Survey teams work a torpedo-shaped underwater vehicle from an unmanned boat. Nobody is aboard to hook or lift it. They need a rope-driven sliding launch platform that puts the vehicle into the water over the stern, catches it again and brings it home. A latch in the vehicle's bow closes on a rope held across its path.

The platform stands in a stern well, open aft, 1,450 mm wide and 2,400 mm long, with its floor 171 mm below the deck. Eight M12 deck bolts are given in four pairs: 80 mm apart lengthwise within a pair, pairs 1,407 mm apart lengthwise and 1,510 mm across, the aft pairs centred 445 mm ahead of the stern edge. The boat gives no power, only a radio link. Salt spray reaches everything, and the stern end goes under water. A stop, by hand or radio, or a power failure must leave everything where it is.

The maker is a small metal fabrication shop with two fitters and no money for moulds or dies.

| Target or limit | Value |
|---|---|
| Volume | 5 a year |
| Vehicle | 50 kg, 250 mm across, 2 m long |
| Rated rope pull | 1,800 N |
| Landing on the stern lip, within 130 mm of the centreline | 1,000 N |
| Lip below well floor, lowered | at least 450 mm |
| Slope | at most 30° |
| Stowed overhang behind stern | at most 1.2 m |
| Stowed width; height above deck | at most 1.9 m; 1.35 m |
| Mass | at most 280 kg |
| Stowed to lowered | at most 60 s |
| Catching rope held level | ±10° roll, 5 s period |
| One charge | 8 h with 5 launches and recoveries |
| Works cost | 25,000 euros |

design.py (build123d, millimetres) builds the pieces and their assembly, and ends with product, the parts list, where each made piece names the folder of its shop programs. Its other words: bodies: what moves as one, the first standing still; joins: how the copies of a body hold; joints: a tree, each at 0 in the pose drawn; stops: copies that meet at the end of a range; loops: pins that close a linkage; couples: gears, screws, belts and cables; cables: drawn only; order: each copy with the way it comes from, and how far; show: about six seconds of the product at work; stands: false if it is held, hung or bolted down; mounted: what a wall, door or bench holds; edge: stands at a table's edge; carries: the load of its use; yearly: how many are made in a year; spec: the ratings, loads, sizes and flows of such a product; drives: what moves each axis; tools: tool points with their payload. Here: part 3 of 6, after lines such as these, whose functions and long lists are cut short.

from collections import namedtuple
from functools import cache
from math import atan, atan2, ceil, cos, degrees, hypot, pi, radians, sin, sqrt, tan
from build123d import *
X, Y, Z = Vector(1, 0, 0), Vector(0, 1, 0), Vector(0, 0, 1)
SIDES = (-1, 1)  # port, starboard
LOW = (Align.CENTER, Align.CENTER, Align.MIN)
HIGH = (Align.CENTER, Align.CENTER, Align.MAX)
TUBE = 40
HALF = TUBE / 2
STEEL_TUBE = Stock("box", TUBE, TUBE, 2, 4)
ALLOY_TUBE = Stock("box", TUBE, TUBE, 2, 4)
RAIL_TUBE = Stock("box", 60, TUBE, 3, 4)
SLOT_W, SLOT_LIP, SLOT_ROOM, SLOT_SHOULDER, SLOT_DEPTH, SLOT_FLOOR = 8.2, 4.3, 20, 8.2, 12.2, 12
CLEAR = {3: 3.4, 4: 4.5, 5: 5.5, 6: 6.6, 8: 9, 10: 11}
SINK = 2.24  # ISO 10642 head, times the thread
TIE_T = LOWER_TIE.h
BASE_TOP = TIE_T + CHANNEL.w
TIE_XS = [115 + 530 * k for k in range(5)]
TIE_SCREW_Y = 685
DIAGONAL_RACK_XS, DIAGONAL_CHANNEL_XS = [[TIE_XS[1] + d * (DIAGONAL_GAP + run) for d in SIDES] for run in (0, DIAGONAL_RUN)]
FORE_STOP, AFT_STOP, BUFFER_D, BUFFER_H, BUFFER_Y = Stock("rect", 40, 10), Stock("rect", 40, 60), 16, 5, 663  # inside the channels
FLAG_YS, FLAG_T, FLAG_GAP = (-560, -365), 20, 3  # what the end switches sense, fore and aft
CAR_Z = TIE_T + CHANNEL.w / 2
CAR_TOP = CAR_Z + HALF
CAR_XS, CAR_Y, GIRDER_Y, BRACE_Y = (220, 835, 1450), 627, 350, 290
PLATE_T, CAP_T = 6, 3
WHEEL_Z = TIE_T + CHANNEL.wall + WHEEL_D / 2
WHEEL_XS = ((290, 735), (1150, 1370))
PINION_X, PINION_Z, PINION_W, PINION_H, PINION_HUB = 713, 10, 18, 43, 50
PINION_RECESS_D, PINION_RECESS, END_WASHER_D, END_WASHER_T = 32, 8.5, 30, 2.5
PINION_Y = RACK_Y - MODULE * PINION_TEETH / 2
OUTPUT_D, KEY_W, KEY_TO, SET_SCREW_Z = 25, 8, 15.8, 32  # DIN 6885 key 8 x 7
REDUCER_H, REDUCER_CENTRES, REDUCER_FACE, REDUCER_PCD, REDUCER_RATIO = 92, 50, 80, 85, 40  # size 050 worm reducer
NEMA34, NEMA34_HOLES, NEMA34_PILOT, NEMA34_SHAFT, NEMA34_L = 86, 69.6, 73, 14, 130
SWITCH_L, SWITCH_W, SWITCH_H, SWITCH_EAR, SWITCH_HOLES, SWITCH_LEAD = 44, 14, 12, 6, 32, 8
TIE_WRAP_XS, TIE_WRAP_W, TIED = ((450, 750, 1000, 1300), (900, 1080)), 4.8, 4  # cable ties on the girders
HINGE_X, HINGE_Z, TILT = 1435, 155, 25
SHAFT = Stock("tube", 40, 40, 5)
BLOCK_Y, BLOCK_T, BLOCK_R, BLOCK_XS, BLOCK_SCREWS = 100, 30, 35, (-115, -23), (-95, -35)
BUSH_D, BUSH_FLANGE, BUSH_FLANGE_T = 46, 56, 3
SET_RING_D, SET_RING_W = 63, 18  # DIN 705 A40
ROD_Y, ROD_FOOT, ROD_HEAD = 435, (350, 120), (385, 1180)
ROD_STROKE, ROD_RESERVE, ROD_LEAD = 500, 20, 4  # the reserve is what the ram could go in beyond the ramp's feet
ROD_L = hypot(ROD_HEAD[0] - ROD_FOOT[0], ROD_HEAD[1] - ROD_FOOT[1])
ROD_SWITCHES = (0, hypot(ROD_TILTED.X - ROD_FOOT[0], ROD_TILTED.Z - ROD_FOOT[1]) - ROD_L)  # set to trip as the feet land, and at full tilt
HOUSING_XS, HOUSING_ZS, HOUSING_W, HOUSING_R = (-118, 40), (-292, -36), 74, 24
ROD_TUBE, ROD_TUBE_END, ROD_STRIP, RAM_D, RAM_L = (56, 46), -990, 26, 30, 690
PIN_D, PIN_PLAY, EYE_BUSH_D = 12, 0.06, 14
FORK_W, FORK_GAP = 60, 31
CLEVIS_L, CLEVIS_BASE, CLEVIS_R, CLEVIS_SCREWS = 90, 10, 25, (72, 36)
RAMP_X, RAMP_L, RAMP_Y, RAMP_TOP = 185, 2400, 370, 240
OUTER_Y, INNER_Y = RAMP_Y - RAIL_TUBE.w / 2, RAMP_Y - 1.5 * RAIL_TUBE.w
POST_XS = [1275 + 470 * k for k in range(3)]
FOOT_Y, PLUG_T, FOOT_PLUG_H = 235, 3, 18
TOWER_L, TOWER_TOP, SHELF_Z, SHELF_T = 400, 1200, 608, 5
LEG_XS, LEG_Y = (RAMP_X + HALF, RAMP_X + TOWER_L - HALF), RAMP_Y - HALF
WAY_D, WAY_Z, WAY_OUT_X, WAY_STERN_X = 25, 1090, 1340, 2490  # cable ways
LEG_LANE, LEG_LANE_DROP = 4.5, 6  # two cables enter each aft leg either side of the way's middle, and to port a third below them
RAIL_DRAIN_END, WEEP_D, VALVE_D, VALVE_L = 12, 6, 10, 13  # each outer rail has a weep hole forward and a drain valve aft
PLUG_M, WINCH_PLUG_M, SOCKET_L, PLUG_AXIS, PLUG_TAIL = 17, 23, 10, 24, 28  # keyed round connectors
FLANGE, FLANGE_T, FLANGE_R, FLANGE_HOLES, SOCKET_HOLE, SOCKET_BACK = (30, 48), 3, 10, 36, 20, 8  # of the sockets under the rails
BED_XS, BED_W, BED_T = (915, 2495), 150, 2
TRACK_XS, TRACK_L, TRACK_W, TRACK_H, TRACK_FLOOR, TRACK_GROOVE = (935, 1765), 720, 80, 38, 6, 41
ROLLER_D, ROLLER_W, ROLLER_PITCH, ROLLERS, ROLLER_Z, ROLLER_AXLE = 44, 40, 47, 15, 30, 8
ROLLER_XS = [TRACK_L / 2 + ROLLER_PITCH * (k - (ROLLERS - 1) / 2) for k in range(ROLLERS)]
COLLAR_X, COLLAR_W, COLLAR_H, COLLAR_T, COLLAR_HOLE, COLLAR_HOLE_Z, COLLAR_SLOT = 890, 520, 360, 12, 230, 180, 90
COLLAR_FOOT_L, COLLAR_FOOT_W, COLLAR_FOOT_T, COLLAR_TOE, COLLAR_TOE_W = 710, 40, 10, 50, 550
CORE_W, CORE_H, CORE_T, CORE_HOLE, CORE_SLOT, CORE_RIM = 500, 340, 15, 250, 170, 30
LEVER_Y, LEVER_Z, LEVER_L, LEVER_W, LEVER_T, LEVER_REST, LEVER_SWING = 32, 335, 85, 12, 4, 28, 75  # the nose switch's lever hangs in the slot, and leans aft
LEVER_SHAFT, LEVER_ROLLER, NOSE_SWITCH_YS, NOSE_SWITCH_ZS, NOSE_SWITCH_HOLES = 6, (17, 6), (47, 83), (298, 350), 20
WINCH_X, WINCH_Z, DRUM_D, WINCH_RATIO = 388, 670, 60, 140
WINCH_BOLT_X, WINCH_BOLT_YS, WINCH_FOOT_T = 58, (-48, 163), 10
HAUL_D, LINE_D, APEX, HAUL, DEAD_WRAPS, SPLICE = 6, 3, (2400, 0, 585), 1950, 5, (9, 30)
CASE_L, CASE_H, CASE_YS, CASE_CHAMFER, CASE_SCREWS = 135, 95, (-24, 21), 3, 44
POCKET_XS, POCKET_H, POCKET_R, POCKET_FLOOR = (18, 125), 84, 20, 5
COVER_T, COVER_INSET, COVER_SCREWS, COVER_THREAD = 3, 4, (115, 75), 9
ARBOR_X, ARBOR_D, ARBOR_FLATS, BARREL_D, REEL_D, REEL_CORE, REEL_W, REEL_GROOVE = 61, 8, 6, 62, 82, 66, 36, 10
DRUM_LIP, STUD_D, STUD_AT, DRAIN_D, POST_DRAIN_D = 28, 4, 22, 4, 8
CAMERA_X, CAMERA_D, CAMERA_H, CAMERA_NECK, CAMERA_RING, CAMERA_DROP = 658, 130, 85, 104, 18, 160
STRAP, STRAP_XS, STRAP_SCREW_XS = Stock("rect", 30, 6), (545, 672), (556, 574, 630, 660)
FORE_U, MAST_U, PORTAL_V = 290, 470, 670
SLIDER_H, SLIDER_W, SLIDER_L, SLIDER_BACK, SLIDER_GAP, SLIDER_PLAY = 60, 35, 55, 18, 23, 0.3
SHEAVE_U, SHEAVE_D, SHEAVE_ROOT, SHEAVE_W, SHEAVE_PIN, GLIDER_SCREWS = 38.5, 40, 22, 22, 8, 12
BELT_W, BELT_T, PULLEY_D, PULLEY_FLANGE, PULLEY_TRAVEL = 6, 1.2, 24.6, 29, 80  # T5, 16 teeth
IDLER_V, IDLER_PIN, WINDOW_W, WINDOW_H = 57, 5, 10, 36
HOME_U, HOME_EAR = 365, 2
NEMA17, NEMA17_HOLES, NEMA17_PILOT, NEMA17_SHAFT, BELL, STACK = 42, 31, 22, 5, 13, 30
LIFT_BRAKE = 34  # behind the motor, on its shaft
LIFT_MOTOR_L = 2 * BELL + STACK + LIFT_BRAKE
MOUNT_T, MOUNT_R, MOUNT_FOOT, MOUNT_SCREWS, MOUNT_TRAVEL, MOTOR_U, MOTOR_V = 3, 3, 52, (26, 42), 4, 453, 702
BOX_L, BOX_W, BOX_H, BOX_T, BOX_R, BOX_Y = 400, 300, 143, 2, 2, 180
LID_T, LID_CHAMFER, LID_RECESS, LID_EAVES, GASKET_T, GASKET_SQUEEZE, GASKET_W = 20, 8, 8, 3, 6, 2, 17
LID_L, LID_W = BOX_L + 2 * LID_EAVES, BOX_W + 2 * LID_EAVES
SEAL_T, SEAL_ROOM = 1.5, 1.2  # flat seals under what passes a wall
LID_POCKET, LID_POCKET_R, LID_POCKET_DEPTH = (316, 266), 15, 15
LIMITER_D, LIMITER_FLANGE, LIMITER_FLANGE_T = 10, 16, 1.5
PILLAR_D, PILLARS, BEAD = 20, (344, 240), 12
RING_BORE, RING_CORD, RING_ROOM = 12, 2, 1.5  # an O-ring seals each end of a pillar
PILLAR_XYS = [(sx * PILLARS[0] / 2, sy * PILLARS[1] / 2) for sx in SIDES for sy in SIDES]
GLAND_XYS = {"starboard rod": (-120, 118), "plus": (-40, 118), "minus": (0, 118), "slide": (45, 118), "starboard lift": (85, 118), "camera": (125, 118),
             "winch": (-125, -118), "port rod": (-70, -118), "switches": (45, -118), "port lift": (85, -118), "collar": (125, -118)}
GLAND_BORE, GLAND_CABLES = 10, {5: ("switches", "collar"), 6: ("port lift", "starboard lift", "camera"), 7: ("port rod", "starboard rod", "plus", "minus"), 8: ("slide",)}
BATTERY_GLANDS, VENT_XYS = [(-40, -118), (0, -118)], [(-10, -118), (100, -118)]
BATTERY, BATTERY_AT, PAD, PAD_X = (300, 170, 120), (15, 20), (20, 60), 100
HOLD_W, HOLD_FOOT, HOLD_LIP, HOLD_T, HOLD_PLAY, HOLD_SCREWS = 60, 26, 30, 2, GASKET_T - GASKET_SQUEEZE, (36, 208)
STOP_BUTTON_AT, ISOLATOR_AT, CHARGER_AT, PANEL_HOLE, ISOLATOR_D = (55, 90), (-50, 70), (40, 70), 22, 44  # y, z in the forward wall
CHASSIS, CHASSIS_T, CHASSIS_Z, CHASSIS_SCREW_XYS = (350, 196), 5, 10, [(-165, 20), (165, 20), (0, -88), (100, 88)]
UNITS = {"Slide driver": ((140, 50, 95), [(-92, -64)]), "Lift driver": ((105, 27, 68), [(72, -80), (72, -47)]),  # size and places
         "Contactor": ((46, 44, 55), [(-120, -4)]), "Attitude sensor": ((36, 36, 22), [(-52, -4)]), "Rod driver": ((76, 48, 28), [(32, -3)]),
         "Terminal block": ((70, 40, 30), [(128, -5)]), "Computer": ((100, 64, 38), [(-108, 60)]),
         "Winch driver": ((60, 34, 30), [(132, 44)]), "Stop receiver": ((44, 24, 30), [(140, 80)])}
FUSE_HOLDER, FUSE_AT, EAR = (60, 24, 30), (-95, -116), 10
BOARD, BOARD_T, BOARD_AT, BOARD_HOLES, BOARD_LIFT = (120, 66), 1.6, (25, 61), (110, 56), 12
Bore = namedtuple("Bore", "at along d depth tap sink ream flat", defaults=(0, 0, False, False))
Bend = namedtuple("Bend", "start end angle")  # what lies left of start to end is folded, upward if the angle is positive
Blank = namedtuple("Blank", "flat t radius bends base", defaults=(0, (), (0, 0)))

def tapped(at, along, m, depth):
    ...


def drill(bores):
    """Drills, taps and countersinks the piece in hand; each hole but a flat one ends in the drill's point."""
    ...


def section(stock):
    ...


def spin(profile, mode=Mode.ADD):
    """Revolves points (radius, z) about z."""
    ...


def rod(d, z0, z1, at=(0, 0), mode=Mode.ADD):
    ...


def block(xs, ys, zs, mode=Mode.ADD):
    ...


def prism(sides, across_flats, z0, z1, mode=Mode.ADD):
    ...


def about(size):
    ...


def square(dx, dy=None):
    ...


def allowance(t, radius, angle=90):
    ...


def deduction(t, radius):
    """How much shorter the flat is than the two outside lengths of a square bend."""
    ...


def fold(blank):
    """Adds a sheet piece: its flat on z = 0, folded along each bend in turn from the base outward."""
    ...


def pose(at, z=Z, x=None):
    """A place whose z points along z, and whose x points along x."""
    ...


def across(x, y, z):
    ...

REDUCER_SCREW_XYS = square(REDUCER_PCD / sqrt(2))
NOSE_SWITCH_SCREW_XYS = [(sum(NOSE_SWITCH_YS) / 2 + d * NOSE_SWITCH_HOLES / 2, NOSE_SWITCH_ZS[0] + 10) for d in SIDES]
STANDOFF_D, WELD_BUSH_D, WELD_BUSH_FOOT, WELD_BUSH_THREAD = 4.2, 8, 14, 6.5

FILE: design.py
def flat_box(floor_holes, wall_holes):
    """A tray whose four corners are sealed after folding; threaded bushes are welded to its floor. Holes are (x, y, d) in the floor and (y, z) in the forward wall."""
    less, width = deduction(BOX_T, BOX_R), allowance(BOX_T, BOX_R)
    x, y = BOX_L / 2 - BOX_T - BOX_R, BOX_W / 2 - BOX_T - BOX_R
    with BuildSketch() as flat:
        Rectangle(BOX_L + 2 * (BOX_H - less), 2 * y)
        Rectangle(2 * x, BOX_W + 2 * (BOX_H - less))
        with Locations(*[(0, s * (y + width + (BOX_H - BOX_T - BOX_R) / 2)) for s in SIDES]):
            Rectangle(BOX_L - 2 * BOX_T - 0.6, BOX_H - BOX_T - BOX_R)
        with Locations(*[(s * (x + width + (BOX_H - BOX_T - BOX_R) / 2), 0) for s in SIDES]):
            Rectangle(BOX_H - BOX_T - BOX_R, BOX_W - 2 * BOX_T - 0.6)
        for hx, hy, d in [*floor_holes, *[(*xy, CLEAR[6]) for xy in PILLAR_XYS], *[(less - BOX_L / 2 - z, hy, PANEL_HOLE + 0.3) for hy, z in wall_holes]]:
            with Locations((hx, hy)):
                Circle(d / 2, mode=Mode.SUBTRACT)
    lx, ly = x + width / 2, y + width / 2
    return Blank(flat.sketch, BOX_T, BOX_R, [Bend((-x, ly), (x, ly), 90), Bend((x, -ly), (-x, -ly), 90), Bend((lx, y), (lx, -y), 90), Bend((-lx, -y), (-lx, y), 90)])


def flat_control_box():
    return flat_box([*[(*xy, 16.2) for xy in GLAND_XYS.values()], (*VENT_XYS[0], 12.2)], [STOP_BUTTON_AT])


def flat_battery_box():
    return flat_box([*[(*xy, 16.2) for xy in BATTERY_GLANDS], (*VENT_XYS[1], 12.2)], [ISOLATOR_AT, CHARGER_AT])


def make_control_box():
    with BuildPart() as box:
        fold(flat_control_box())
    return box.part


def make_battery_box():
    with BuildPart() as box:
        fold(flat_battery_box())
    return box.part


LID_Z = BOX_H + GASKET_T - GASKET_SQUEEZE
LID_BORES = [Bore((x, y, LID_T), -Z, LIMITER_D, LID_T + 1, ream=True) for x, y in PILLAR_XYS]
LID_COUNTERBORE, LID_SEAT = LIMITER_FLANGE + 1, LID_T - LID_RECESS
PILLAR_L = LID_Z - BOX_T
PILLAR_END = [(RING_BORE / 2, 0), (RING_BORE / 2, RING_ROOM), (PILLAR_D / 2, RING_ROOM)]
PILLAR_BORES = [tapped((0, 0, 0), Z, 6, 18), tapped((0, 0, PILLAR_L), -Z, 6, 18)]


def outline_lid_pocket():
    with BuildSketch() as pocket:
        RectangleRounded(*LID_POCKET, LID_POCKET_R)
    return pocket.sketch


def make_lid():
    with BuildPart() as lid:
        Box(LID_L, LID_W, LID_T, align=LOW)
        chamfer(lid.edges().group_by(Axis.Z)[-1], LID_CHAMFER)
        extrude(outline_lid_pocket(), LID_POCKET_DEPTH, dir=Z, mode=Mode.SUBTRACT)
        for xy in PILLAR_XYS:
            rod(LID_COUNTERBORE, LID_SEAT, LID_T, xy, Mode.SUBTRACT)
        drill(LID_BORES)
    return lid.part


def flat_lid_gasket():
    with BuildSketch() as flat:
        Rectangle(LID_L, LID_W)
        RectangleRounded(LID_L - 2 * GASKET_W, LID_W - 2 * GASKET_W, 5, mode=Mode.SUBTRACT)
    return Blank(flat.sketch, GASKET_T, base=(0, (LID_W - GASKET_W) / 2))


def make_lid_gasket():
    with BuildPart() as gasket:
        fold(flat_lid_gasket())
    return gasket.part


def make_box_pillar():
    """Takes the box's screw and the lid's; the boss at each end sets the squeeze of its O-ring, and its length that of the gasket."""
    with BuildPart() as pillar:
        spin([(0, 0), *PILLAR_END, *[(r, PILLAR_L - z) for r, z in PILLAR_END[::-1]], (0, PILLAR_L)])
        drill(PILLAR_BORES)
    return pillar.part


UNIT_SCREW_XYS = [(x + d * (size[0] + EAR) / 2, y) for size, places in UNITS.values() for x, y in places for d in SIDES]
BOARD_HOLE_XYS = [*square(*BOARD_HOLES), (0, 0)]
BOARD_SCREW_XYS = [(BOARD_AT[0] + x, BOARD_AT[1] + y) for x, y in BOARD_HOLE_XYS]
CHASSIS_BORES = [tapped((x, y, CHASSIS_T), -Z, 4, CHASSIS_T + 2) for x, y in UNIT_SCREW_XYS]


def flat_chassis():
    with BuildSketch() as flat:
        RectangleRounded(*CHASSIS, 5)
        with Locations(*CHASSIS_SCREW_XYS):
            Circle(CLEAR[4] / 2, mode=Mode.SUBTRACT)
        with Locations(*BOARD_SCREW_XYS):
            Circle(STANDOFF_D / 2, mode=Mode.SUBTRACT)
    return Blank(flat.sketch, CHASSIS_T)


def make_chassis():
    with BuildPart() as plate:
        fold(flat_chassis())
        drill(CHASSIS_BORES)
    return plate.part


HOLD_Z = BATTERY[2] + HOLD_PLAY


def flat_battery_pad():
    with BuildSketch() as flat:
        RectangleRounded(*PAD, 3)
    return Blank(flat.sketch, GASKET_T)


def make_battery_pad():
    with BuildPart() as pad:
        fold(flat_battery_pad())
    return pad.part


def flat_battery_clamp():
    """A cross whose top is the base: two lips fold down over the battery's ends, two legs down its sides, and their feet out onto the box's bushes."""
    less = deduction(HOLD_T, HOLD_T)
    nose, top = [size / 2 + HOLD_PLAY + HOLD_T for size in BATTERY[:2]]
    leg = BOX_T + HOLD_Z + HOLD_T - CHASSIS_Z
    lip, knee, ankle, toe = nose - less / 2, top - less / 2, top + leg - 1.5 * less, top + leg + HOLD_FOOT - 2 * less
    with BuildSketch() as flat:
        RectangleRounded(HOLD_W, 2 * toe, 3)
        RectangleRounded(2 * (nose + HOLD_LIP - less), HOLD_W, 3)
        with Locations(*square(HOLD_SCREWS[0], HOLD_SCREWS[1] + 2 * (toe - top + HOLD_T - HOLD_FOOT))):
            Circle(CLEAR[4] / 2, mode=Mode.SUBTRACT)
    lips = [Bend((s * lip, s * HOLD_W / 2), (s * lip, -s * HOLD_W / 2), -90) for s in SIDES]
    legs = [Bend((-s * HOLD_W / 2, s * y), (s * HOLD_W / 2, s * y), angle) for y, angle in ((knee, -90), (ankle, 90)) for s in SIDES]
    return Blank(flat.sketch, HOLD_T, HOLD_T, lips + legs)


def make_battery_clamp():
    with BuildPart() as clamp:
        fold(flat_battery_clamp())
    return clamp.part


def make_control_board():
    with BuildPart() as board:
        with BuildSketch():
            Rectangle(*BOARD)
            with Locations(*BOARD_HOLE_XYS):
                Circle(1.6, mode=Mode.SUBTRACT)
        extrude(amount=BOARD_T)
    return board.part


# ================================================================ standard parts
def make_cap_screw(m, length):  # ISO 4762
    head = {3: 5.5, 4: 7, 5: 8.5, 6: 10, 8: 13, 10: 16}[m]
    with BuildPart() as screw:
        rod(m, -length, 0)
        rod(head, 0, m)
        prism(6, 0.8 * m, 0.45 * m, m, Mode.SUBTRACT)
    return screw.part


def make_button_screw(m, length):  # ISO 7380
    r, h = {3: 2.85, 4: 3.8, 5: 4.75, 6: 5.25, 8: 7, 10: 8.75}[m], 0.55 * m
    with BuildPart() as screw:
        spin([(0, -length), (m / 2, -length), (m / 2, 0), (r, 0), (r, 0.15 * h), (0.9 * r, 0.4 * h), (0.42 * r, h), (0, h)])
        prism(6, 0.6 * m, 0.4 * h, h, Mode.SUBTRACT)
    return screw.part


def make_sunk_screw(m, length):  # ISO 10642
    with BuildPart() as screw:
        spin([(0, -length), (m / 2, -length), (m / 2, (1 - SINK) * m / 2), (SINK * m / 2, 0), (0, 0)])
        prism(6, 0.65 * m, -0.44 * m, 0, Mode.SUBTRACT)
    return screw.part


def make_hex_screw(m, length):  # ISO 4017
    flats, head = {6: (10, 4), 8: (13, 5.3)}[m]
    with BuildPart() as screw:
        rod(m, -length, 0)
        prism(6, flats, 0, head)
    return screw.part


def make_set_screw(m, length):  # ISO 4026
    with BuildPart() as screw:
        rod(m, -length, 0)
        prism(6, m / 2, -0.39 * length, 0, Mode.SUBTRACT)
    return screw.part


def make_tapping_screw(d, length):  # pan head
    with BuildPart() as screw:
        spin([(0, -length), (0.1 * d, -length), (d / 2, 0.8 * d - length), (d / 2, 0), (0.95 * d, 0), (0.95 * d, 0.48 * d), (0.62 * d, 0.83 * d), (0, 0.83 * d)])
    return screw.part


def make_nut(m, flats, height):
    with BuildPart() as nut:
        prism(6, flats, 0, height)
        rod(m, 0, height, mode=Mode.SUBTRACT)
    return nut.part


def make_lock_nut(m):  # ISO 7040
    flats, hexagon, height = {6: (10, 5.2, 7), 8: (13, 6.8, 9.2), 16: (24, 14.8, 19.6)}[m]
    with BuildPart() as nut:
        prism(6, flats, 0, hexagon)
        rod(0.9 * flats, hexagon, height)
        rod(m, 0, height, mode=Mode.SUBTRACT)
    return nut.part


def make_e_clip(groove, outside, t):  # DIN 6799
    with BuildPart() as clip:
        rod(outside, 0, t)
        rod(groove, 0, t, mode=Mode.SUBTRACT)
        block((0, outside), about(0.85 * groove), (0, t), Mode.SUBTRACT)
    return clip.part


def make_knurled_pin(d, length):  # the knurl is not drawn
    with BuildPart() as pin:
        rod(d, 0, length)
        chamfer(pin.edges().filter_by(GeomType.CIRCLE), d / 10)
    return pin.part


def make_sleeve(d, bore, z0, z1):
    with BuildPart() as ring:
        rod(d, z0, z1)
        rod(bore, z0, z1, mode=Mode.SUBTRACT)
    return ring.part


def make_limiter():
    """The screw clamps it on the pillar, and its flange holds the lid down on gasket and O-ring."""
    with BuildPart() as limiter:
        rod(LIMITER_D + 0.1, 0, LID_SEAT)
        rod(LIMITER_FLANGE, LID_SEAT, LID_SEAT + LIMITER_FLANGE_T)
        rod(CLEAR[6], 0, LID_T, mode=Mode.SUBTRACT)
    return limiter.part


def make_flat_seal(d, bore):
    """The face that it lies on is z = 0."""
    return make_sleeve(d, bore, (SEAL_ROOM - SEAL_T) / 2, (SEAL_ROOM + SEAL_T) / 2)


def make_weld_bush():
    with BuildPart() as bush:
        rod(WELD_BUSH_FOOT, BOX_T, 2 * BOX_T)
        rod(WELD_BUSH_D, 2 * BOX_T, CHASSIS_Z)
        rod(4, CHASSIS_Z - WELD_BUSH_THREAD, CHASSIS_Z, mode=Mode.SUBTRACT)
    return bush.part


def make_o_ring():
    with BuildPart() as ring:
        Torus((RING_BORE + RING_CORD) / 2, RING_CORD / 2)
    return ring.part


def make_buffer():
    with BuildPart() as buffer:
        Cone(BUFFER_D / 2 - 1.3, BUFFER_D / 2, BUFFER_H, align=HIGH)
    return buffer.part


def make_slot_nut(m, length=22, holes=(0,)):
    """For slot 8; the profile's face is z = 0."""
    with BuildPart() as nut:
        block(about(length), about(13.5), (-SLOT_LIP - 6, -SLOT_LIP))
        block(about(length), about(7.8), (-SLOT_LIP, -1.3))
        for x in holes:
            rod(m, -SLOT_DEPTH, 0, (x, 0), Mode.SUBTRACT)
    return nut.part


def make_hammer_nut(m):
    with BuildPart() as nut:
        block(about(7.8), about(16), (-SLOT_LIP - 3.8, -SLOT_LIP))
        rod(7.8, -SLOT_LIP, -1.3)
        rod(m, -SLOT_DEPTH, 0, mode=Mode.SUBTRACT)
    return nut.part


def make_grommet(wall, blind=False):
    """The wall lies below z = 0; the lip behind it has a lead-in."""
    with BuildPart() as grommet:
        r = WAY_D / 2
        spin([(r - 2, -wall - 1.5), (r, -wall - 1.5), (r + 1.5, -wall), (r, -wall), (r, 0), (r + 2, 0), (r + 2, 1.5), (r - 2, 1.5)])
        if blind:
            rod(WAY_D, 0, 1.5)
    return grommet.part


LEG_CABLES = ([(LEG_LANE, 0, 6), (-LEG_LANE, 0, 5), (0, LEG_LANE_DROP, 5)], [(-LEG_LANE, 0, 6), (LEG_LANE, 0, 8)])  # across, down and diameter


def make_leg_seal(cables):
    """Covers the leg's grommet and fills the gaps between its cables, so that no spray gets into leg and rail."""
    with BuildPart() as seal:
        r = WAY_D / 2
        spin([(0, 1.5), (r + 2, 1.5), (r + 2, 0), (r + 3.5, 0), (r + 2, 4.5), (0, 4.5)])
        for x, y, d in cables:
            rod(d, 0, TUBE, (x, y), Mode.SUBTRACT)
    return seal.part


def make_drain_valve():
    """The wall lies below z = 0. Water from within parts the lips, and the sea presses them shut."""
    r, wall = VALVE_D / 2, RAIL_TUBE.wall
    with BuildPart() as valve:
        spin([(0, -wall - 1), (r + 1, -wall - 1), (r + 1, -wall), (r, -wall), (r, 0), (r + 2, 0), (r + 2, 1.5), (r, 1.5), (r, VALVE_L), (0, VALVE_L)])
        for s in SIDES:
            split(bisect_by=Plane((s, 0, VALVE_L), z_dir=(s, 0, 0.6)), keep=Keep.BOTTOM)
        spin([(0, -wall - 1), (r - 1.5, -wall - 1), (r - 1.5, VALVE_L / 2), (0, VALVE_L - 1)], Mode.SUBTRACT)
    return valve.part


def socket_boss(m):
    """A connector's threaded socket with its key, standing on z = 0."""
    rod(m, 0, SOCKET_L)
    rod(m - 5, 3, SOCKET_L, mode=Mode.SUBTRACT)
    block((m / 2 - 4, m / 2 - 1), about(2), (3, SOCKET_L))


def outline_socket_flange():
    with BuildSketch() as outline:
        RectangleRounded(*FLANGE, FLANGE_R)
        with GridLocations(0, FLANGE_HOLES, 1, 2):
            Circle(CLEAR[3] / 2, mode=Mode.SUBTRACT)
    return outline.sketch


def make_socket_gasket():
    """The rail's face is z = 0."""
    with BuildPart() as gasket:
        extrude(Pos(0, 0, SEAL_ROOM / 2) * outline_socket_flange(), SEAL_T / 2, both=True)
        rod(SOCKET_HOLE, *about(2 * SEAL_T), mode=Mode.SUBTRACT)
    return gasket.part


def make_rail_socket():
    """Its back is potted round the cable, and its two screws are set with thread sealant."""
    with BuildPart() as socket:
        extrude(outline_socket_flange(), FLANGE_T, dir=Z)
        rod(SOCKET_HOLE - 1, -SOCKET_BACK, 0)
        with Locations((0, 0, FLANGE_T)):
            socket_boss(PLUG_M)
    return socket.part


def make_plug(m):
    """Angled; the coupling nut screws on the socket, and the cable leaves along x."""
    with BuildPart() as plug:
        rod(m + 6, 2, SOCKET_L + 4)
        rod(m + 2, SOCKET_L + 4, PLUG_AXIS + m / 2)
        fillet(plug.edges().sort_by(Axis.Z)[-1], 3)
        with Locations(pose((0, 0, PLUG_AXIS), X)):
            rod(m - 4, 0, PLUG_TAIL)
        rod(m, 0, SOCKET_L, mode=Mode.SUBTRACT)
        rod(m - 5.2, 3.5, SOCKET_L)
        block((m / 2 - 4.1, m / 2 - 2), about(2.2), (3, SOCKET_L), Mode.SUBTRACT)
    return plug.part


def make_tube_plug():  # the ribs that grip the tube are not drawn
    with BuildPart() as plug:
        extrude(Face(section(ALLOY_TUBE).face().outer_wire()), PLUG_T, dir=Z)
        extrude(Face(section(ALLOY_TUBE).face().inner_wires()[0]), FOOT_PLUG_H, dir=Z)
    return plug.part


def make_shaft_plug():  # the ribs that grip the tube are not drawn
    bore = SHAFT.w - 2 * SHAFT.wall
    with BuildPart() as plug:
        rod(SHAFT.w, -PLUG_T, 0)
        rod(bore + 0.6, 0, 15)
        chamfer(plug.edges().sort_by(Axis.Z)[-1], 1)
    return plug.part


def make_corner_seal():
    """A bead in the box's inside corner, over the bend relief and up the seam."""
    with BuildPart() as bead:
        Box(BEAD, BEAD, LID_Z - GASKET_T - BOX_T, align=Align.MIN)
        fillet(bead.edges().group_by(Axis.Z)[0].filter_by(lambda edge: min(edge.center().X, edge.center().Y) < BOX_R), BOX_R)
        split(bisect_by=Plane((BEAD, 0, 0), z_dir=X + Y), keep=Keep.BOTTOM)
    return bead.part


def make_gland():  # M16 x 1.5
    with BuildPart() as gland:
        rod(16, -8, 0)
        prism(6, 19, 0, 3.5)
        spin([(0, 3.5), (7.6, 3.5), (7.6, 5.5), (10.6, 5.5), (10.6, 19), (7.6, 25), (0, 25)])
        rod(GLAND_BORE, -8, 25, mode=Mode.SUBTRACT)
    return gland.part


def make_gland_insert(cable_d):
    """Between gland and cable its wall loses 0.4, which is 14 to 29 %."""
    return make_sleeve(GLAND_BORE + 0.6, cable_d - 0.2, 14, 22)


def make_vent():  # M12 x 1.5
    with BuildPart() as vent:
        rod(12, -10, 0)
        prism(6, 17, 0, 3)
        spin([(0, 3), (8, 3), (8, 5), (6, 7), (0, 7)])
    return vent.part


def make_cable_tie():
    """Round a girder and the cable that lies on it."""
    top = HALF + 2 * TIED
    with BuildPart() as tie:
        with BuildSketch(Plane.YZ):
            with BuildSketch(mode=Mode.PRIVATE) as loop:
                Polygon((-HALF, -HALF), (HALF, -HALF), (HALF, HALF), (TIED, top), (-TIED, top), (-HALF, HALF), align=None)
                fillet(loop.vertices(), STEEL_TUBE.r - 1)
            add(offset(loop.sketch, 1, mode=Mode.PRIVATE))
            add(loop.sketch, mode=Mode.SUBTRACT)
        extrude(amount=TIE_WRAP_W / 2, both=True)
    return tie.part


# ================================================================ bought units of the slide
def make_reducer_case():
    """The output shaft is z; the worm runs along y, and the motor flange faces +y."""
    worm = pose((-REDUCER_CENTRES, 0, REDUCER_H / 2), Y)
    with BuildPart() as case:
        block((-84, 60), about(120), (0, REDUCER_H))
        fillet(case.edges().filter_by(Axis.Z), 10)
        with Locations(*[(-12, y, REDUCER_H) for y in range(-48, 49, 16)]):
            Box(130, 8, 10, mode=Mode.SUBTRACT)  # cooling ribs
        rod(96, 22, REDUCER_H - 16, mode=Mode.SUBTRACT)
        rod(OUTPUT_D + 10.1, 0, REDUCER_H - 10, mode=Mode.SUBTRACT)
        with Locations(worm):
            with Locations((0, 0, 60)):
                Box(NEMA34, NEMA34, REDUCER_FACE - 60, align=LOW)
            rod(30, -40, 40, mode=Mode.SUBTRACT)
            rod(24.1, -52, REDUCER_FACE, mode=Mode.SUBTRACT)
            rod(NEMA34_PILOT, REDUCER_FACE - 3, REDUCER_FACE, mode=Mode.SUBTRACT)
            for xy in square(NEMA34_HOLES):
                rod(6, REDUCER_FACE - 14, REDUCER_FACE, xy, Mode.SUBTRACT)
        for xy in REDUCER_SCREW_XYS:
            rod(8, 0, 16, xy, Mode.SUBTRACT)
    return case.part


OUTPUT_SHOULDER, OUTPUT_THREAD = PINION_Z + PINION_H - CAR_TOP - PLATE_T, 22
OUTPUT_END = OUTPUT_SHOULDER - PINION_H + PINION_RECESS + 0.5


def make_reducer_wheel():
    with BuildPart() as wheel:
        rod(OUTPUT_D, OUTPUT_END, OUTPUT_SHOULDER)
        rod(OUTPUT_D + 10, OUTPUT_SHOULDER, REDUCER_H - 10.1)
        rod(75, REDUCER_H / 2 - 12, REDUCER_H / 2 + 12)
        block((0, KEY_TO - 0.3), about(KEY_W), (OUTPUT_END + 2, OUTPUT_SHOULDER - 2))
        rod(10, OUTPUT_END, OUTPUT_END + OUTPUT_THREAD, mode=Mode.SUBTRACT)
    return wheel.part


def make_reducer_worm():
    with BuildPart() as worm:
        rod(24, -51.9, REDUCER_FACE - 4)
        for s in SIDES:  # its bearings
            rod(29.9, *sorted((s * 30, s * 39.9)))
        rod(NEMA34_SHAFT, REDUCER_FACE - 38, REDUCER_FACE, mode=Mode.SUBTRACT)
        block((0, 9), about(5), (REDUCER_FACE - 38, REDUCER_FACE), Mode.SUBTRACT)
    return worm.part


def make_slide_motor():
    """The flange is z = 0, the body stands above it."""
    with BuildPart() as motor:
        block(about(NEMA34), about(NEMA34), (0, NEMA34_L))
        with Locations(*[(x, y, 10) for x, y in square(NEMA34 - 10)]):
            Box(20, 20, NEMA34_L, align=LOW, mode=Mode.SUBTRACT)
        rod(NEMA34_PILOT, -2, 0)
        rod(53, 14, NEMA34_L - 30, mode=Mode.SUBTRACT)
        rod(NEMA34_SHAFT + 0.1, -2, NEMA34_L - 20, mode=Mode.SUBTRACT)
        for xy in square(NEMA34_HOLES):
            rod(CLEAR[6], 0, 10, xy, Mode.SUBTRACT)
    return motor.part


def make_slide_rotor():
    with BuildPart() as rotor:
        rod(NEMA34_SHAFT, -35, NEMA34_L - 20.1)
        rod(52, 14.1, NEMA34_L - 30.1)
        block((0, 9), about(5), (-33, -8))
    return rotor.part


def make_flat_switch():
    """It senses upward, between its two screws."""
    with BuildPart() as switch:
        block(about(SWITCH_L), about(SWITCH_W), (0, SWITCH_H))
        for d in SIDES:
            rod(CLEAR[3], 0, SWITCH_EAR, (d * SWITCH_HOLES / 2, 0), Mode.SUBTRACT)
            rod(6.5, SWITCH_EAR, SWITCH_H, (d * SWITCH_HOLES / 2, 0), Mode.SUBTRACT)
    return switch.part


def make_set_ring():
    with BuildPart() as ring:
        rod(SET_RING_D, 0, SET_RING_W)
        rod(SHAFT.w, 0, SET_RING_W, mode=Mode.SUBTRACT)
        with Locations(pose((0, 0, SET_RING_W / 2), X)):
            rod(10, 0, SET_RING_D, mode=Mode.SUBTRACT)
    return ring.part


# ================================================================ push rod: the head pin is the origin, the ram points to -z
ROD_MOTOR_X, ROD_GEARS, ROD_SCREW_D, NUT_L = -74, (-86, -44), 16, 40
ROD_SOCKET = pose((HOUSING_XS[0], 0, -110), -X, Z)
RAM_TOP = RAM_L - ROD_L


def make_rod_housing():
    length, middle = HOUSING_XS[1] - HOUSING_XS[0], sum(HOUSING_XS) / 2
    with BuildPart() as housing:
        with BuildSketch(Plane.XY.offset(HOUSING_ZS[0])):
            with Locations((middle, 0)):
                RectangleRounded(length, HOUSING_W, HOUSING_R)
        extrude(amount=HOUSING_ZS[1] - HOUSING_ZS[0])
        fillet(housing.edges().filter_by(Axis.Z, reverse=True), 8)
        with BuildSketch(Plane.XZ):  # the bulge round the tube's seat
            with Locations((3, HOUSING_ZS[0] + 92)):
                RectangleRounded(64, 176, 18)
        extrude(amount=HOUSING_W / 2 + 5, both=True)
        with BuildSketch(Plane.XY.offset(HOUSING_ZS[0] + 8)):
            with Locations((middle, 0)):
                RectangleRounded(length - 8, HOUSING_W - 8, HOUSING_R - 4)
        extrude(amount=HOUSING_ZS[1] - HOUSING_ZS[0] - 16, mode=Mode.SUBTRACT)
        extrude(Pos(0, 0, HOUSING_ZS[0]) * outline_rod_tube(), 10, dir=Z, mode=Mode.SUBTRACT)
        with BuildSketch(Plane.XZ):  # the eye
            Circle(16)
            Rectangle(32, -HOUSING_ZS[1], align=(Align.CENTER, Align.MAX))
            Circle(EYE_BUSH_D / 2, mode=Mode.SUBTRACT)
        extrude(amount=RAM_D / 2, both=True)
        with Locations(ROD_SOCKET):
            socket_boss(PLUG_M)
    return housing.part


def outline_rod_tube():
    with BuildSketch() as outline:
        RectangleRounded(*ROD_TUBE, 7)
    return outline.sketch

def make_rod_tube():
    """With the wiper and guide at its mouth; both end switches slide behind the cover strip in its aft face."""
    with BuildPart() as tube:
        extrude(Pos(0, 0, ROD_TUBE_END) * outline_rod_tube(), ROD_GEARS[0] - ROD_TUBE_END, dir=Z)
        block(about(40), about(ROD_TUBE[1] + 10), (HOUSING_ZS[0] + 8, HOUSING_ZS[0] + 12))
        block((-20, 25), about(40), (ROD_TUBE_END + 30, ROD_GEARS[0]), Mode.SUBTRACT)
        rod(RAM_D + 0.1, ROD_TUBE_END, ROD_TUBE_END + 30, mode=Mode.SUBTRACT)
        for out in ROD_SWITCHES:
            block((20, 25), about(10), (RAM_TOP - out - 20, RAM_TOP - out))
        with Locations(*[(ROD_TUBE[0] / 2, d * ROD_STRIP / 2, ROD_TUBE_END) for d in SIDES]):
            Box(2, 2, HOUSING_ZS[0] - ROD_TUBE_END, align=LOW, mode=Mode.SUBTRACT)
    return tube.part


def make_rod_motor():
    """Brushed motor, spur gear case and the screw's thrust bearing."""
    with BuildPart() as motor:
        with BuildSketch(Plane.XY.offset(ROD_GEARS[0])):
            with Locations((ROD_MOTOR_X / 2, 0)):
                SlotCenterToCenter(-ROD_MOTOR_X, 62)
        extrude(amount=ROD_GEARS[1] - ROD_GEARS[0])
        rod(60, ROD_GEARS[0] - 130, ROD_GEARS[0], (ROD_MOTOR_X, 0))
        rod(30, ROD_GEARS[0] - 145, ROD_GEARS[0], (ROD_MOTOR_X, 0))
        rod(ROD_SCREW_D + 0.1, ROD_GEARS[0], ROD_GEARS[0] + 14, mode=Mode.SUBTRACT)
        rod(52, ROD_GEARS[0] + 14, ROD_GEARS[0] + 28, mode=Mode.SUBTRACT)
    return motor.part


def make_rod_screw():
    with BuildPart() as screw:
        rod(ROD_SCREW_D, RAM_TOP - ROD_STROKE - NUT_L - 10, ROD_GEARS[0] + 20)
        rod(50, ROD_GEARS[0] + 14.1, ROD_GEARS[0] + 27.9)
    return screw.part


def make_rod_ram():
    with BuildPart() as ram:
        rod(RAM_D, -ROD_L - 15, RAM_TOP)
        rod(RAM_D - 6, 25 - ROD_L, RAM_TOP - NUT_L, mode=Mode.SUBTRACT)
        block(about(39.8), about(39.8), (RAM_TOP - NUT_L, RAM_TOP))  # the nut
        rod(ROD_SCREW_D + 0.1, RAM_TOP - NUT_L, RAM_TOP, mode=Mode.SUBTRACT)
        with Locations(pose((0, 0, -ROD_L), Y)):
            Cylinder(EYE_BUSH_D / 2, RAM_D, mode=Mode.SUBTRACT)
    return ram.part


# ================================================================ winch: z is its axis, the shelf lies at y = WINCH_DROP
WINCH_DROP, WINCH_MOTOR_D, WINCH_MOTOR_END, WINCH_GEAR_D, WINCH_GEAR_END = WINCH_Z - SHELF_Z, 90, -158, 118, 262
RELAY_W, RELAY_Y, RELAY_H, RELAY_SEAM = 104, -102, 108, 84
WINCH_SOCKET = pose((-RELAY_W / 2, -66, RELAY_Y), -X, -Z)
CHEEK_T, TIE_BAR_D, TIE_BAR_XYS = 26, 10, [(s * 40, -38) for s in SIDES]
GEAR_SEAMS = (186, 230)
DRUM_ZS = (WINCH_BOLT_YS[0] + CHEEK_T / 2, WINCH_BOLT_YS[1] - CHEEK_T / 2)


def winch_cheek(z):
    with BuildSketch(Plane.XY.offset(z), mode=Mode.PRIVATE) as cheek:
        Circle(WINCH_DROP - 2)
        Rectangle(96, WINCH_DROP, align=(Align.CENTER, Align.MIN))
        with Locations(*TIE_BAR_XYS):
            Circle(11)
        with Locations((0, WINCH_DROP)):
            Rectangle(2 * WINCH_BOLT_X + 26, WINCH_FOOT_T, align=(Align.CENTER, Align.MAX))
    extrude(cheek.sketch, CHEEK_T / 2, both=True)
    for s in SIDES:
        with Locations(pose((s * WINCH_BOLT_X, WINCH_DROP, z), -Y)):
            rod(CLEAR[8], 0, WINCH_FOOT_T, mode=Mode.SUBTRACT)
            rod(22, WINCH_FOOT_T, 2 * WINCH_DROP, mode=Mode.SUBTRACT)


def make_winch_motor():
    with BuildPart() as motor:
        winch_cheek(WINCH_BOLT_YS[0])
        rod(WINCH_MOTOR_D, WINCH_MOTOR_END, DRUM_ZS[0])
        rod(62, WINCH_MOTOR_END, DRUM_ZS[0] - 20, mode=Mode.SUBTRACT)
        rod(12.1, WINCH_MOTOR_END, DRUM_ZS[0], mode=Mode.SUBTRACT)
        rod(44.1, DRUM_ZS[0] - 12, DRUM_ZS[0], mode=Mode.SUBTRACT)
    return motor.part


def make_winch_cap():
    with BuildPart() as cap:
        rod(WINCH_MOTOR_D, WINCH_MOTOR_END - 8, WINCH_MOTOR_END)
        rod(38, WINCH_MOTOR_END - 16, WINCH_MOTOR_END)
        fillet(cap.edges().group_by(Axis.Z)[0], 4)
        rod(12.1, WINCH_MOTOR_END - 10, WINCH_MOTOR_END, mode=Mode.SUBTRACT)
        for s in SIDES:
            rod(9, WINCH_MOTOR_END - 8, WINCH_MOTOR_END - 4, (s * 37, 0), Mode.SUBTRACT)
    return cap.part


def make_winch_gearbox():
    with BuildPart() as gearbox:
        winch_cheek(WINCH_BOLT_YS[1])
        spin([(0, DRUM_ZS[1] + CHEEK_T), (WINCH_GEAR_D / 2, DRUM_ZS[1] + CHEEK_T), (WINCH_GEAR_D / 2, WINCH_GEAR_END - 20), (WINCH_GEAR_D / 2 - 14, WINCH_GEAR_END), (0, WINCH_GEAR_END)])
        rod(96, DRUM_ZS[1] + CHEEK_T, WINCH_GEAR_END - 20, mode=Mode.SUBTRACT)
        rod(44.1, DRUM_ZS[1], DRUM_ZS[1] + CHEEK_T, mode=Mode.SUBTRACT)
        for z in GEAR_SEAMS:  # either side of the ring gear
            add(make_sleeve(WINCH_GEAR_D + 2, WINCH_GEAR_D - 4, z, z + 2), mode=Mode.SUBTRACT)
    return gearbox.part


def make_winch_drum():
    """With the carrier of the last planetary stage."""
    with BuildPart() as drum:
        rod(44, DRUM_ZS[0] - 11, DRUM_ZS[1] + CHEEK_T + 1)
        rod(DRUM_D, DRUM_ZS[0] + 0.2, DRUM_ZS[1] - 0.2)
        for z in (DRUM_ZS[0] + 0.2, DRUM_ZS[1] - 5.2):
            rod(94, z, z + 5)
        rod(90, DRUM_ZS[1] + CHEEK_T + 1, DRUM_ZS[1] + CHEEK_T + 7)
        with PolarLocations(28, 3):
            rod(38, DRUM_ZS[1] + CHEEK_T + 7, DRUM_ZS[1] + CHEEK_T + 25)
        rod(13, DRUM_ZS[0] - 11, WINCH_GEAR_END, mode=Mode.SUBTRACT)
    return drum.part


def make_winch_armature():
    with BuildPart() as armature:
        rod(12, WINCH_MOTOR_END - 9.9, WINCH_GEAR_END - 20.1)
        rod(30, WINCH_MOTOR_END + 2, WINCH_MOTOR_END + 22)
        rod(60, WINCH_MOTOR_END + 22, DRUM_ZS[0] - 22)
        rod(70, WINCH_GEAR_END - 52, WINCH_GEAR_END - 22)  # load brake and first stages
    return armature.part


def make_winch_tie_bar():
    with BuildPart() as tie:
        rod(TIE_BAR_D, *DRUM_ZS)
    return tie.part


def make_winch_relay_box():
    """Holds the motor's terminals and the brake's relay, under a ribbed lid."""
    ends = (-140, WINCH_BOLT_YS[0] - CHEEK_T / 2)
    with BuildPart() as box:
        block(about(RELAY_W), (-RELAY_H, -34), ends)
        chamfer(box.faces().sort_by(Axis.Y)[0].edges(), 14)
        block(about(RELAY_W), (-RELAY_SEAM - 1, -RELAY_SEAM), ends, Mode.SUBTRACT)
        block(about(RELAY_W - 2), (-RELAY_SEAM - 1, -RELAY_SEAM), (ends[0] + 1, ends[1] - 1))
        for x in (-34, -17, 0, 17, 34):
            block((x - 1.5, x + 1.5), (-RELAY_H - 3, -RELAY_SEAM - 2), (ends[0] + 3, ends[1] - 3))
        rod(WINCH_MOTOR_D, WINCH_MOTOR_END, 0, mode=Mode.SUBTRACT)
        with Locations(pose((0, -RELAY_H, RELAY_Y), -Y)):  # socket for the hand control
            rod(54, -4, 6)
            rod(36, -6, 6, mode=Mode.SUBTRACT)
        with Locations(WINCH_SOCKET):
            socket_boss(WINCH_PLUG_M)
    return box.part


def make_winch_knob():
    with BuildPart() as knob:
        with Locations(pose((0, -WINCH_GEAR_D / 2, 215), -Y)):
            rod(14, -4, 22)
            rod(30, 22, 34)
        rod(WINCH_GEAR_D, 0, WINCH_GEAR_END, mode=Mode.SUBTRACT)
    return knob.part


# ================================================================ bought units of the tensioners, lifts and cradle
# Strip 28 x 0.4 winds 19.5 turns in this barrel. It is wound 6.5 by the cover before that is screwed down, and a haul takes 11.5 more: 10 to 30 N on the line.
ARBOR_SHOULDER, BARREL_W, BARREL_WALL, SPRING_W, SPRING_T, SPRING_TURNS = 10, REEL_W - 4, 1.5, 28, 0.4, 27


def make_spring_arbor():
    with BuildPart() as arbor:
        rod(ARBOR_D - 0.05, CASE_YS[0], CASE_YS[1] + COVER_T)
        for s in SIDES:
            block(sorted((s * ARBOR_FLATS / 2, s * ARBOR_D)), about(ARBOR_D), (CASE_YS[1], CASE_YS[1] + COVER_T), Mode.SUBTRACT)
        rod(ARBOR_SHOULDER, CASE_YS[0] + POCKET_FLOOR, CASE_YS[1])
        with BuildSketch(Plane.XY.offset(-SPRING_W / 2)):  # the spiral, whose last turn bears on the barrel
            step = (BARREL_D / 2 - BARREL_WALL - 0.05 - ARBOR_SHOULDER / 2) / (2 * SPRING_TURNS)
            for k in range(2 * SPRING_TURNS):
                r = ARBOR_SHOULDER / 2 + (k + 0.5) * step
                with BuildSketch(mode=Mode.PRIVATE) as half:
                    Circle(r)
                    Circle(r - SPRING_T, mode=Mode.SUBTRACT)
                    Rectangle(2 * BARREL_D, BARREL_D, align=(Align.CENTER, Align.MAX if k % 2 else Align.MIN), mode=Mode.INTERSECT)
                with Locations((step / 2 if k % 2 else -step / 2, 0)):
                    add(half.sketch)
        extrude(amount=SPRING_W)
        for s in SIDES:
            rod(ARBOR_SHOULDER + 4, *sorted((s * (BARREL_W / 2 + 0.1), s * (BARREL_W / 2 + 1.5))))
    return arbor.part


def make_spring_barrel():
    with BuildPart() as barrel:
        rod(BARREL_D, *about(BARREL_W))
        rod(BARREL_D - 2 * BARREL_WALL, *about(BARREL_W - 2 * BARREL_WALL), mode=Mode.SUBTRACT)
        rod(ARBOR_SHOULDER + 0.1, *about(BARREL_W), mode=Mode.SUBTRACT)
        for d in SIDES:
            rod(STUD_D, -REEL_W / 2, -BARREL_W / 2, (0, d * STUD_AT))
    return barrel.part


def motor_slice(z0, z1, corner):
    with BuildSketch(Plane.XY.offset(z0), mode=Mode.PRIVATE) as outline:
        Rectangle(NEMA17, NEMA17)
        chamfer(outline.vertices(), corner)
    extrude(outline.sketch, z1 - z0)


def make_lift_motor_front():
    """The face is z = 0; the shaft points to +z."""
    with BuildPart() as bell:
        motor_slice(-BELL, 0, 3)
        rod(NEMA17_PILOT, 0, 2)
        rod(NEMA17_SHAFT + 0.1, -BELL, 2, mode=Mode.SUBTRACT)
        for xy in square(NEMA17_HOLES):
            rod(3, -6, 0, xy, Mode.SUBTRACT)
    return bell.part


def make_lift_motor_stack():
    with BuildPart() as stack:
        motor_slice(-BELL - STACK, -BELL, 5)
        rod(22.4, -BELL - STACK, -BELL, mode=Mode.SUBTRACT)
    return stack.part


def make_lift_motor_back():
    """With the brake, which springs shut on the shaft when its current fails."""
    with BuildPart() as bell:
        motor_slice(-2 * BELL - STACK, -BELL - STACK, 3)
        motor_slice(-LIFT_MOTOR_L, -2 * BELL - STACK, 5)
        rod(NEMA17_SHAFT + 0.1, -BELL - STACK - LIFT_BRAKE - 8, -BELL - STACK, mode=Mode.SUBTRACT)
    return bell.part


PULLEY_Z, PULLEY_SCREW_Z, SHAFT_FLAT = MAST_U - MOTOR_U, 7.5, 2


def make_lift_rotor():
    with BuildPart() as rotor:
        rod(NEMA17_SHAFT, -BELL - STACK - LIFT_BRAKE - 7.9, 24)
        rod(22, 0.1 - BELL - STACK, -BELL - 0.1)
        block((SHAFT_FLAT, 3), about(5), (4, 24), Mode.SUBTRACT)
    return rotor.part


def belt_wheel(z):
    rod(PULLEY_FLANGE, z - 4.5, z + 4.5)
    rod(PULLEY_FLANGE + 1, z - 3.5, z + 3.5, mode=Mode.SUBTRACT)
    rod(PULLEY_D, z - 3.5, z + 3.5)


def make_belt_pulley():
    with BuildPart() as pulley:
        belt_wheel(PULLEY_Z)
        rod(16, 3, PULLEY_Z)
        rod(NEMA17_SHAFT, 0, 24, mode=Mode.SUBTRACT)
        with Locations(pose((0, 0, PULLEY_SCREW_Z), X)):
            rod(3, 0, 8, mode=Mode.SUBTRACT)
    return pulley.part


def make_idler_wheel():
    with BuildPart() as wheel:
        belt_wheel(0)
        rod(8.1, -5, 5, mode=Mode.SUBTRACT)
    return wheel.part


def make_belt():
    """x runs from the idler to the motor."""
    # the belt is toothed, and open: its ends meet in the clamp. It is drawn closed and without teeth
    span = MOTOR_V - IDLER_V
    with BuildPart() as belt:
        with BuildSketch():
            with Locations((span / 2, 0)):
                SlotCenterToCenter(span, PULLEY_D + 2 * BELT_T)
                SlotCenterToCenter(span, PULLEY_D, mode=Mode.SUBTRACT)
        extrude(amount=BELT_W / 2, both=True)
    return belt.part


def make_glider():
    with BuildPart() as glider:
        block(about(SLIDER_H), about(SLOT_W - 0.2), (-SLOT_LIP - 0.1, SLIDER_PLAY))
        block(about(SLIDER_H), about(16), (-SLOT_LIP - 3.5, -SLOT_LIP - 0.1))
        for d in SIDES:
            rod(4, -SLOT_DEPTH, 1, (d * GLIDER_SCREWS / 2, 0), Mode.SUBTRACT)
    return glider.part


def make_home_switch():
    """The ear lies on the profile's face, z = 0; the body lies in the slot, where the slider arrives."""
    with BuildPart() as switch:
        block((-7, 16), about(14), (0, HOME_EAR))
        block((10, 16), about(SLOT_W - 0.4), (-9, 0))
        block((10, 50), about(SLOT_W - 0.4), (-9, -0.5))
        rod(CLEAR[4], 0, HOME_EAR, mode=Mode.SUBTRACT)
    return switch.part


def make_nose_switch():
    """In the collar's axes: it lies between the plates, and its head reaches into the slot."""
    with BuildPart() as switch:
        block(NOSE_SWITCH_YS, NOSE_SWITCH_ZS, (0, CORE_T))
        fillet(switch.edges().filter_by(Axis.Z), 3)
        with Locations(pose((LEVER_Y, LEVER_Z, CORE_T / 2), X)):
            rod(CORE_T - 1, LEVER_T + 0.2, NOSE_SWITCH_YS[0] - LEVER_Y)
            rod(LEVER_SHAFT + 0.1, 0, 25, mode=Mode.SUBTRACT)
        for xy in NOSE_SWITCH_SCREW_XYS:
            rod(CLEAR[5], 0, CORE_T, xy, Mode.SUBTRACT)
    return switch.part


def make_nose_lever():
    """A nose of any material and shape pushes it forward; it trips 40 mm before a round one is home."""
    with BuildPart() as lever:
        with BuildSketch():
            with Locations((LEVER_L / 2, 0)):
                SlotCenterToCenter(LEVER_L, LEVER_W)
        extrude(amount=LEVER_T)
        rod(LEVER_SHAFT, -2, 24.9)
        rod(LEVER_ROLLER[0], -LEVER_ROLLER[1], 0, (LEVER_L, 0))
    return lever.part


def make_bumper_plate():
    with BuildPart() as plate:
        with BuildSketch():
            SlotOverall(TUBE, 14, rotation=90)
        extrude(amount=3)
        spin([(0, -10), (4, -10), (4, 0), (12, 0), (12, 8), (0, 8)])
    return plate.part


def make_bumper_nose():
    with BuildPart() as nose:
        rod(20, 8, 22)
        fillet(nose.edges().group_by(Axis.Z)[-1], 8)
    return nose.part


def make_rope_splice():
    with BuildPart() as splice:
        Cylinder(SPLICE[0] / 2, SPLICE[1])
        chamfer(splice.edges().filter_by(GeomType.CIRCLE), (SPLICE[0] - HAUL_D) / 2)
    return splice.part


CAMERA_SOCKET = pose((-CAMERA_D / 2 - 1, 0, 20 - CAMERA_H), -X, -Y)


def make_camera():
    with BuildPart() as camera:
        rod(CAMERA_D, -CAMERA_H, 0)
        fillet(camera.edges().filter_by(GeomType.CIRCLE), 3)
        rod(CAMERA_NECK, -CAMERA_DROP, -CAMERA_H)
        fillet(camera.edges().group_by(Axis.Z)[0], 36)
        rod(CAMERA_NECK + 8, -CAMERA_H - CAMERA_RING, -CAMERA_H)  # the ring that the dome turns in
        with Locations(CAMERA_SOCKET):
            rod(PLUG_M + 4, -4, 0)
            socket_boss(PLUG_M)
        window = pose((32, 0, 32 - CAMERA_DROP), Vector(1, 0, -1).normalized(), Y)
        with Locations(window):
            rod(CAMERA_NECK + 4, -6, 40, mode=Mode.SUBTRACT)
            rod(44, -10, 0, mode=Mode.SUBTRACT)
        for x in STRAP_SCREW_XS[2:]:
            rod(6, -12, 0, (x - CAMERA_X, 0), Mode.SUBTRACT)
    return camera.part


# ================================================================ bought units of the energy module
def make_unit(size):
    """A cased unit with two mounting ears and a terminal strip along its top."""
    length, width, height = size
    with BuildPart() as unit:
        block(about(length), about(width), (0, height - 8))
        block(about(length - 8), about(12), (height - 8, height))
        block(about(length + 2 * EAR), about(min(width, 24)), (0, 3))
        for d in SIDES:
            rod(CLEAR[4], 0, 3, (d * (length + EAR) / 2, 0), Mode.SUBTRACT)
    return unit.part


BATTERY_POLES = [(15 - BATTERY[0] / 2, s * 55) for s in SIDES]


def make_battery():
    with BuildPart() as battery:
        Box(*BATTERY, align=LOW)
        fillet(battery.edges().filter_by(Axis.Z), 8)
        for xy in BATTERY_POLES:
            rod(16, BATTERY[2], BATTERY[2] + 8, xy)
    return battery.part


def make_panel_part(head, height):
    """For a 22 mm panel hole; the wall's outside is z = 0."""
    with BuildPart() as part:
        spin([(0, -40), (10, -40), (10, -12), (PANEL_HOLE / 2, -12), (PANEL_HOLE / 2, 0), (15, 0), (15, height / 2), (head / 2, height / 2), (head / 2, height - 3), (head / 2 - 4, height), (0, height)])
    return part.part


def make_isolator():
    """Its body is inside the wall; neck and key stand out."""
    with BuildPart() as switch:
        rod(ISOLATOR_D, -BOX_T - 40, -BOX_T)
        rod(PANEL_HOLE, -BOX_T, 12)
        block(about(18), about(6), (12, 26))
    return switch.part


# ================================================================ where each copy stands, port before starboard
def outward(x, y, z, side):
    return across(x, side * y, z) * Rot(0, 0, 0 if side > 0 else 180)


def on_edge(x, y, z, thickness):
    """For a piece drawn in x and y that stands in the fore-and-aft plane, centred on y."""
    return pose((x, y + thickness / 2, z), -Y)


ROD_UP = Vector(ROD_HEAD[0] - ROD_FOOT[0], 0, ROD_HEAD[1] - ROD_FOOT[1]).normalized()
RODS = [pose((ROD_HEAD[0], s * ROD_Y, ROD_HEAD[1]), ROD_UP, Y.cross(ROD_UP)) for s in SIDES]
PINS = [pose((x, s * (ROD_Y + FORK_W / 2), z), s * Y) for x, z in (ROD_HEAD, ROD_FOOT) for s in SIDES]
AXLES = [pose((x, s * CAR_Y, WHEEL_Z), s * Y) for s in SIDES for xs in WHEEL_XS for x in xs]
PLATE_TOP = CAR_TOP + PLATE_T
REDUCER = Pos(PINION_X, PINION_Y, PLATE_TOP)
WORM = REDUCER * pose((-REDUCER_CENTRES, 0, REDUCER_H / 2), Y)
SLIDE_MOTOR = WORM * Pos(0, 0, REDUCER_FACE)
PINION = across(PINION_X, PINION_Y, PINION_Z)
SWITCHES = [across(x - SWITCH_LEAD, y, CAR_TOP) for x, y in zip(CAR_XS[::2], FLAG_YS)]
CLEVIS_BOLTS = [(ROD_FOOT[0] + x, s * ROD_Y + y) for s in SIDES for x, y in square(*CLEVIS_SCREWS)]
TIE_BOLTS, UPPER_TIE_BOLTS = [[(x, s * TIE_SCREW_Y) for x in xs for s in SIDES] for xs in (TIE_XS, (TIE_XS[0], TIE_XS[-1]))]
TIE_BOLTS += [(x, TIE_SCREW_Y) for x in DIAGONAL_CHANNEL_XS]
AFT_FLAG = across(TIE_XS[-1], FLAG_YS[1], BASE_TOP + TIE_T)
TIE_WRAPS = [(f"Girder-{k + 1 + 2 * (x > CAR_XS[1])}", Pos(x, s * GIRDER_Y, CAR_Z)) for k, s in enumerate(SIDES) for x in TIE_WRAP_XS[k]]
SET_RINGS = [pose((HINGE_X, s * (BLOCK_Y + BLOCK_T / 2 + BUSH_FLANGE_T + 0.2), HINGE_Z), s * Y) for s in SIDES]
LEGS = [(x, s * LEG_Y) for x in LEG_XS for s in SIDES]
BEAM_Z, SHELF_BEAM_Z = TOWER_TOP - HALF, SHELF_Z - SHELF_T - HALF
TRACK_Z, COLLAR_Z = RAMP_TOP + BED_T, RAMP_TOP + COLLAR_FOOT_T
ROLLER_SPOTS = [(x0 + x, 0, TRACK_Z + ROLLER_Z) for x0 in TRACK_XS for x in ROLLER_XS]
COLLAR = pose((COLLAR_X - CORE_T / 2, 0, COLLAR_Z), X)
NOSE_LEVER = pose((COLLAR_X, LEVER_Y, COLLAR_Z + LEVER_Z), Y, -Z) * Rot(0, 0, -LEVER_REST)
COLLAR_BOLT_YS = [s * y for s in SIDES for y in (INNER_Y, OUTER_Y)]
GUIDES = [(x, s) for s in SIDES for x in POST_XS]
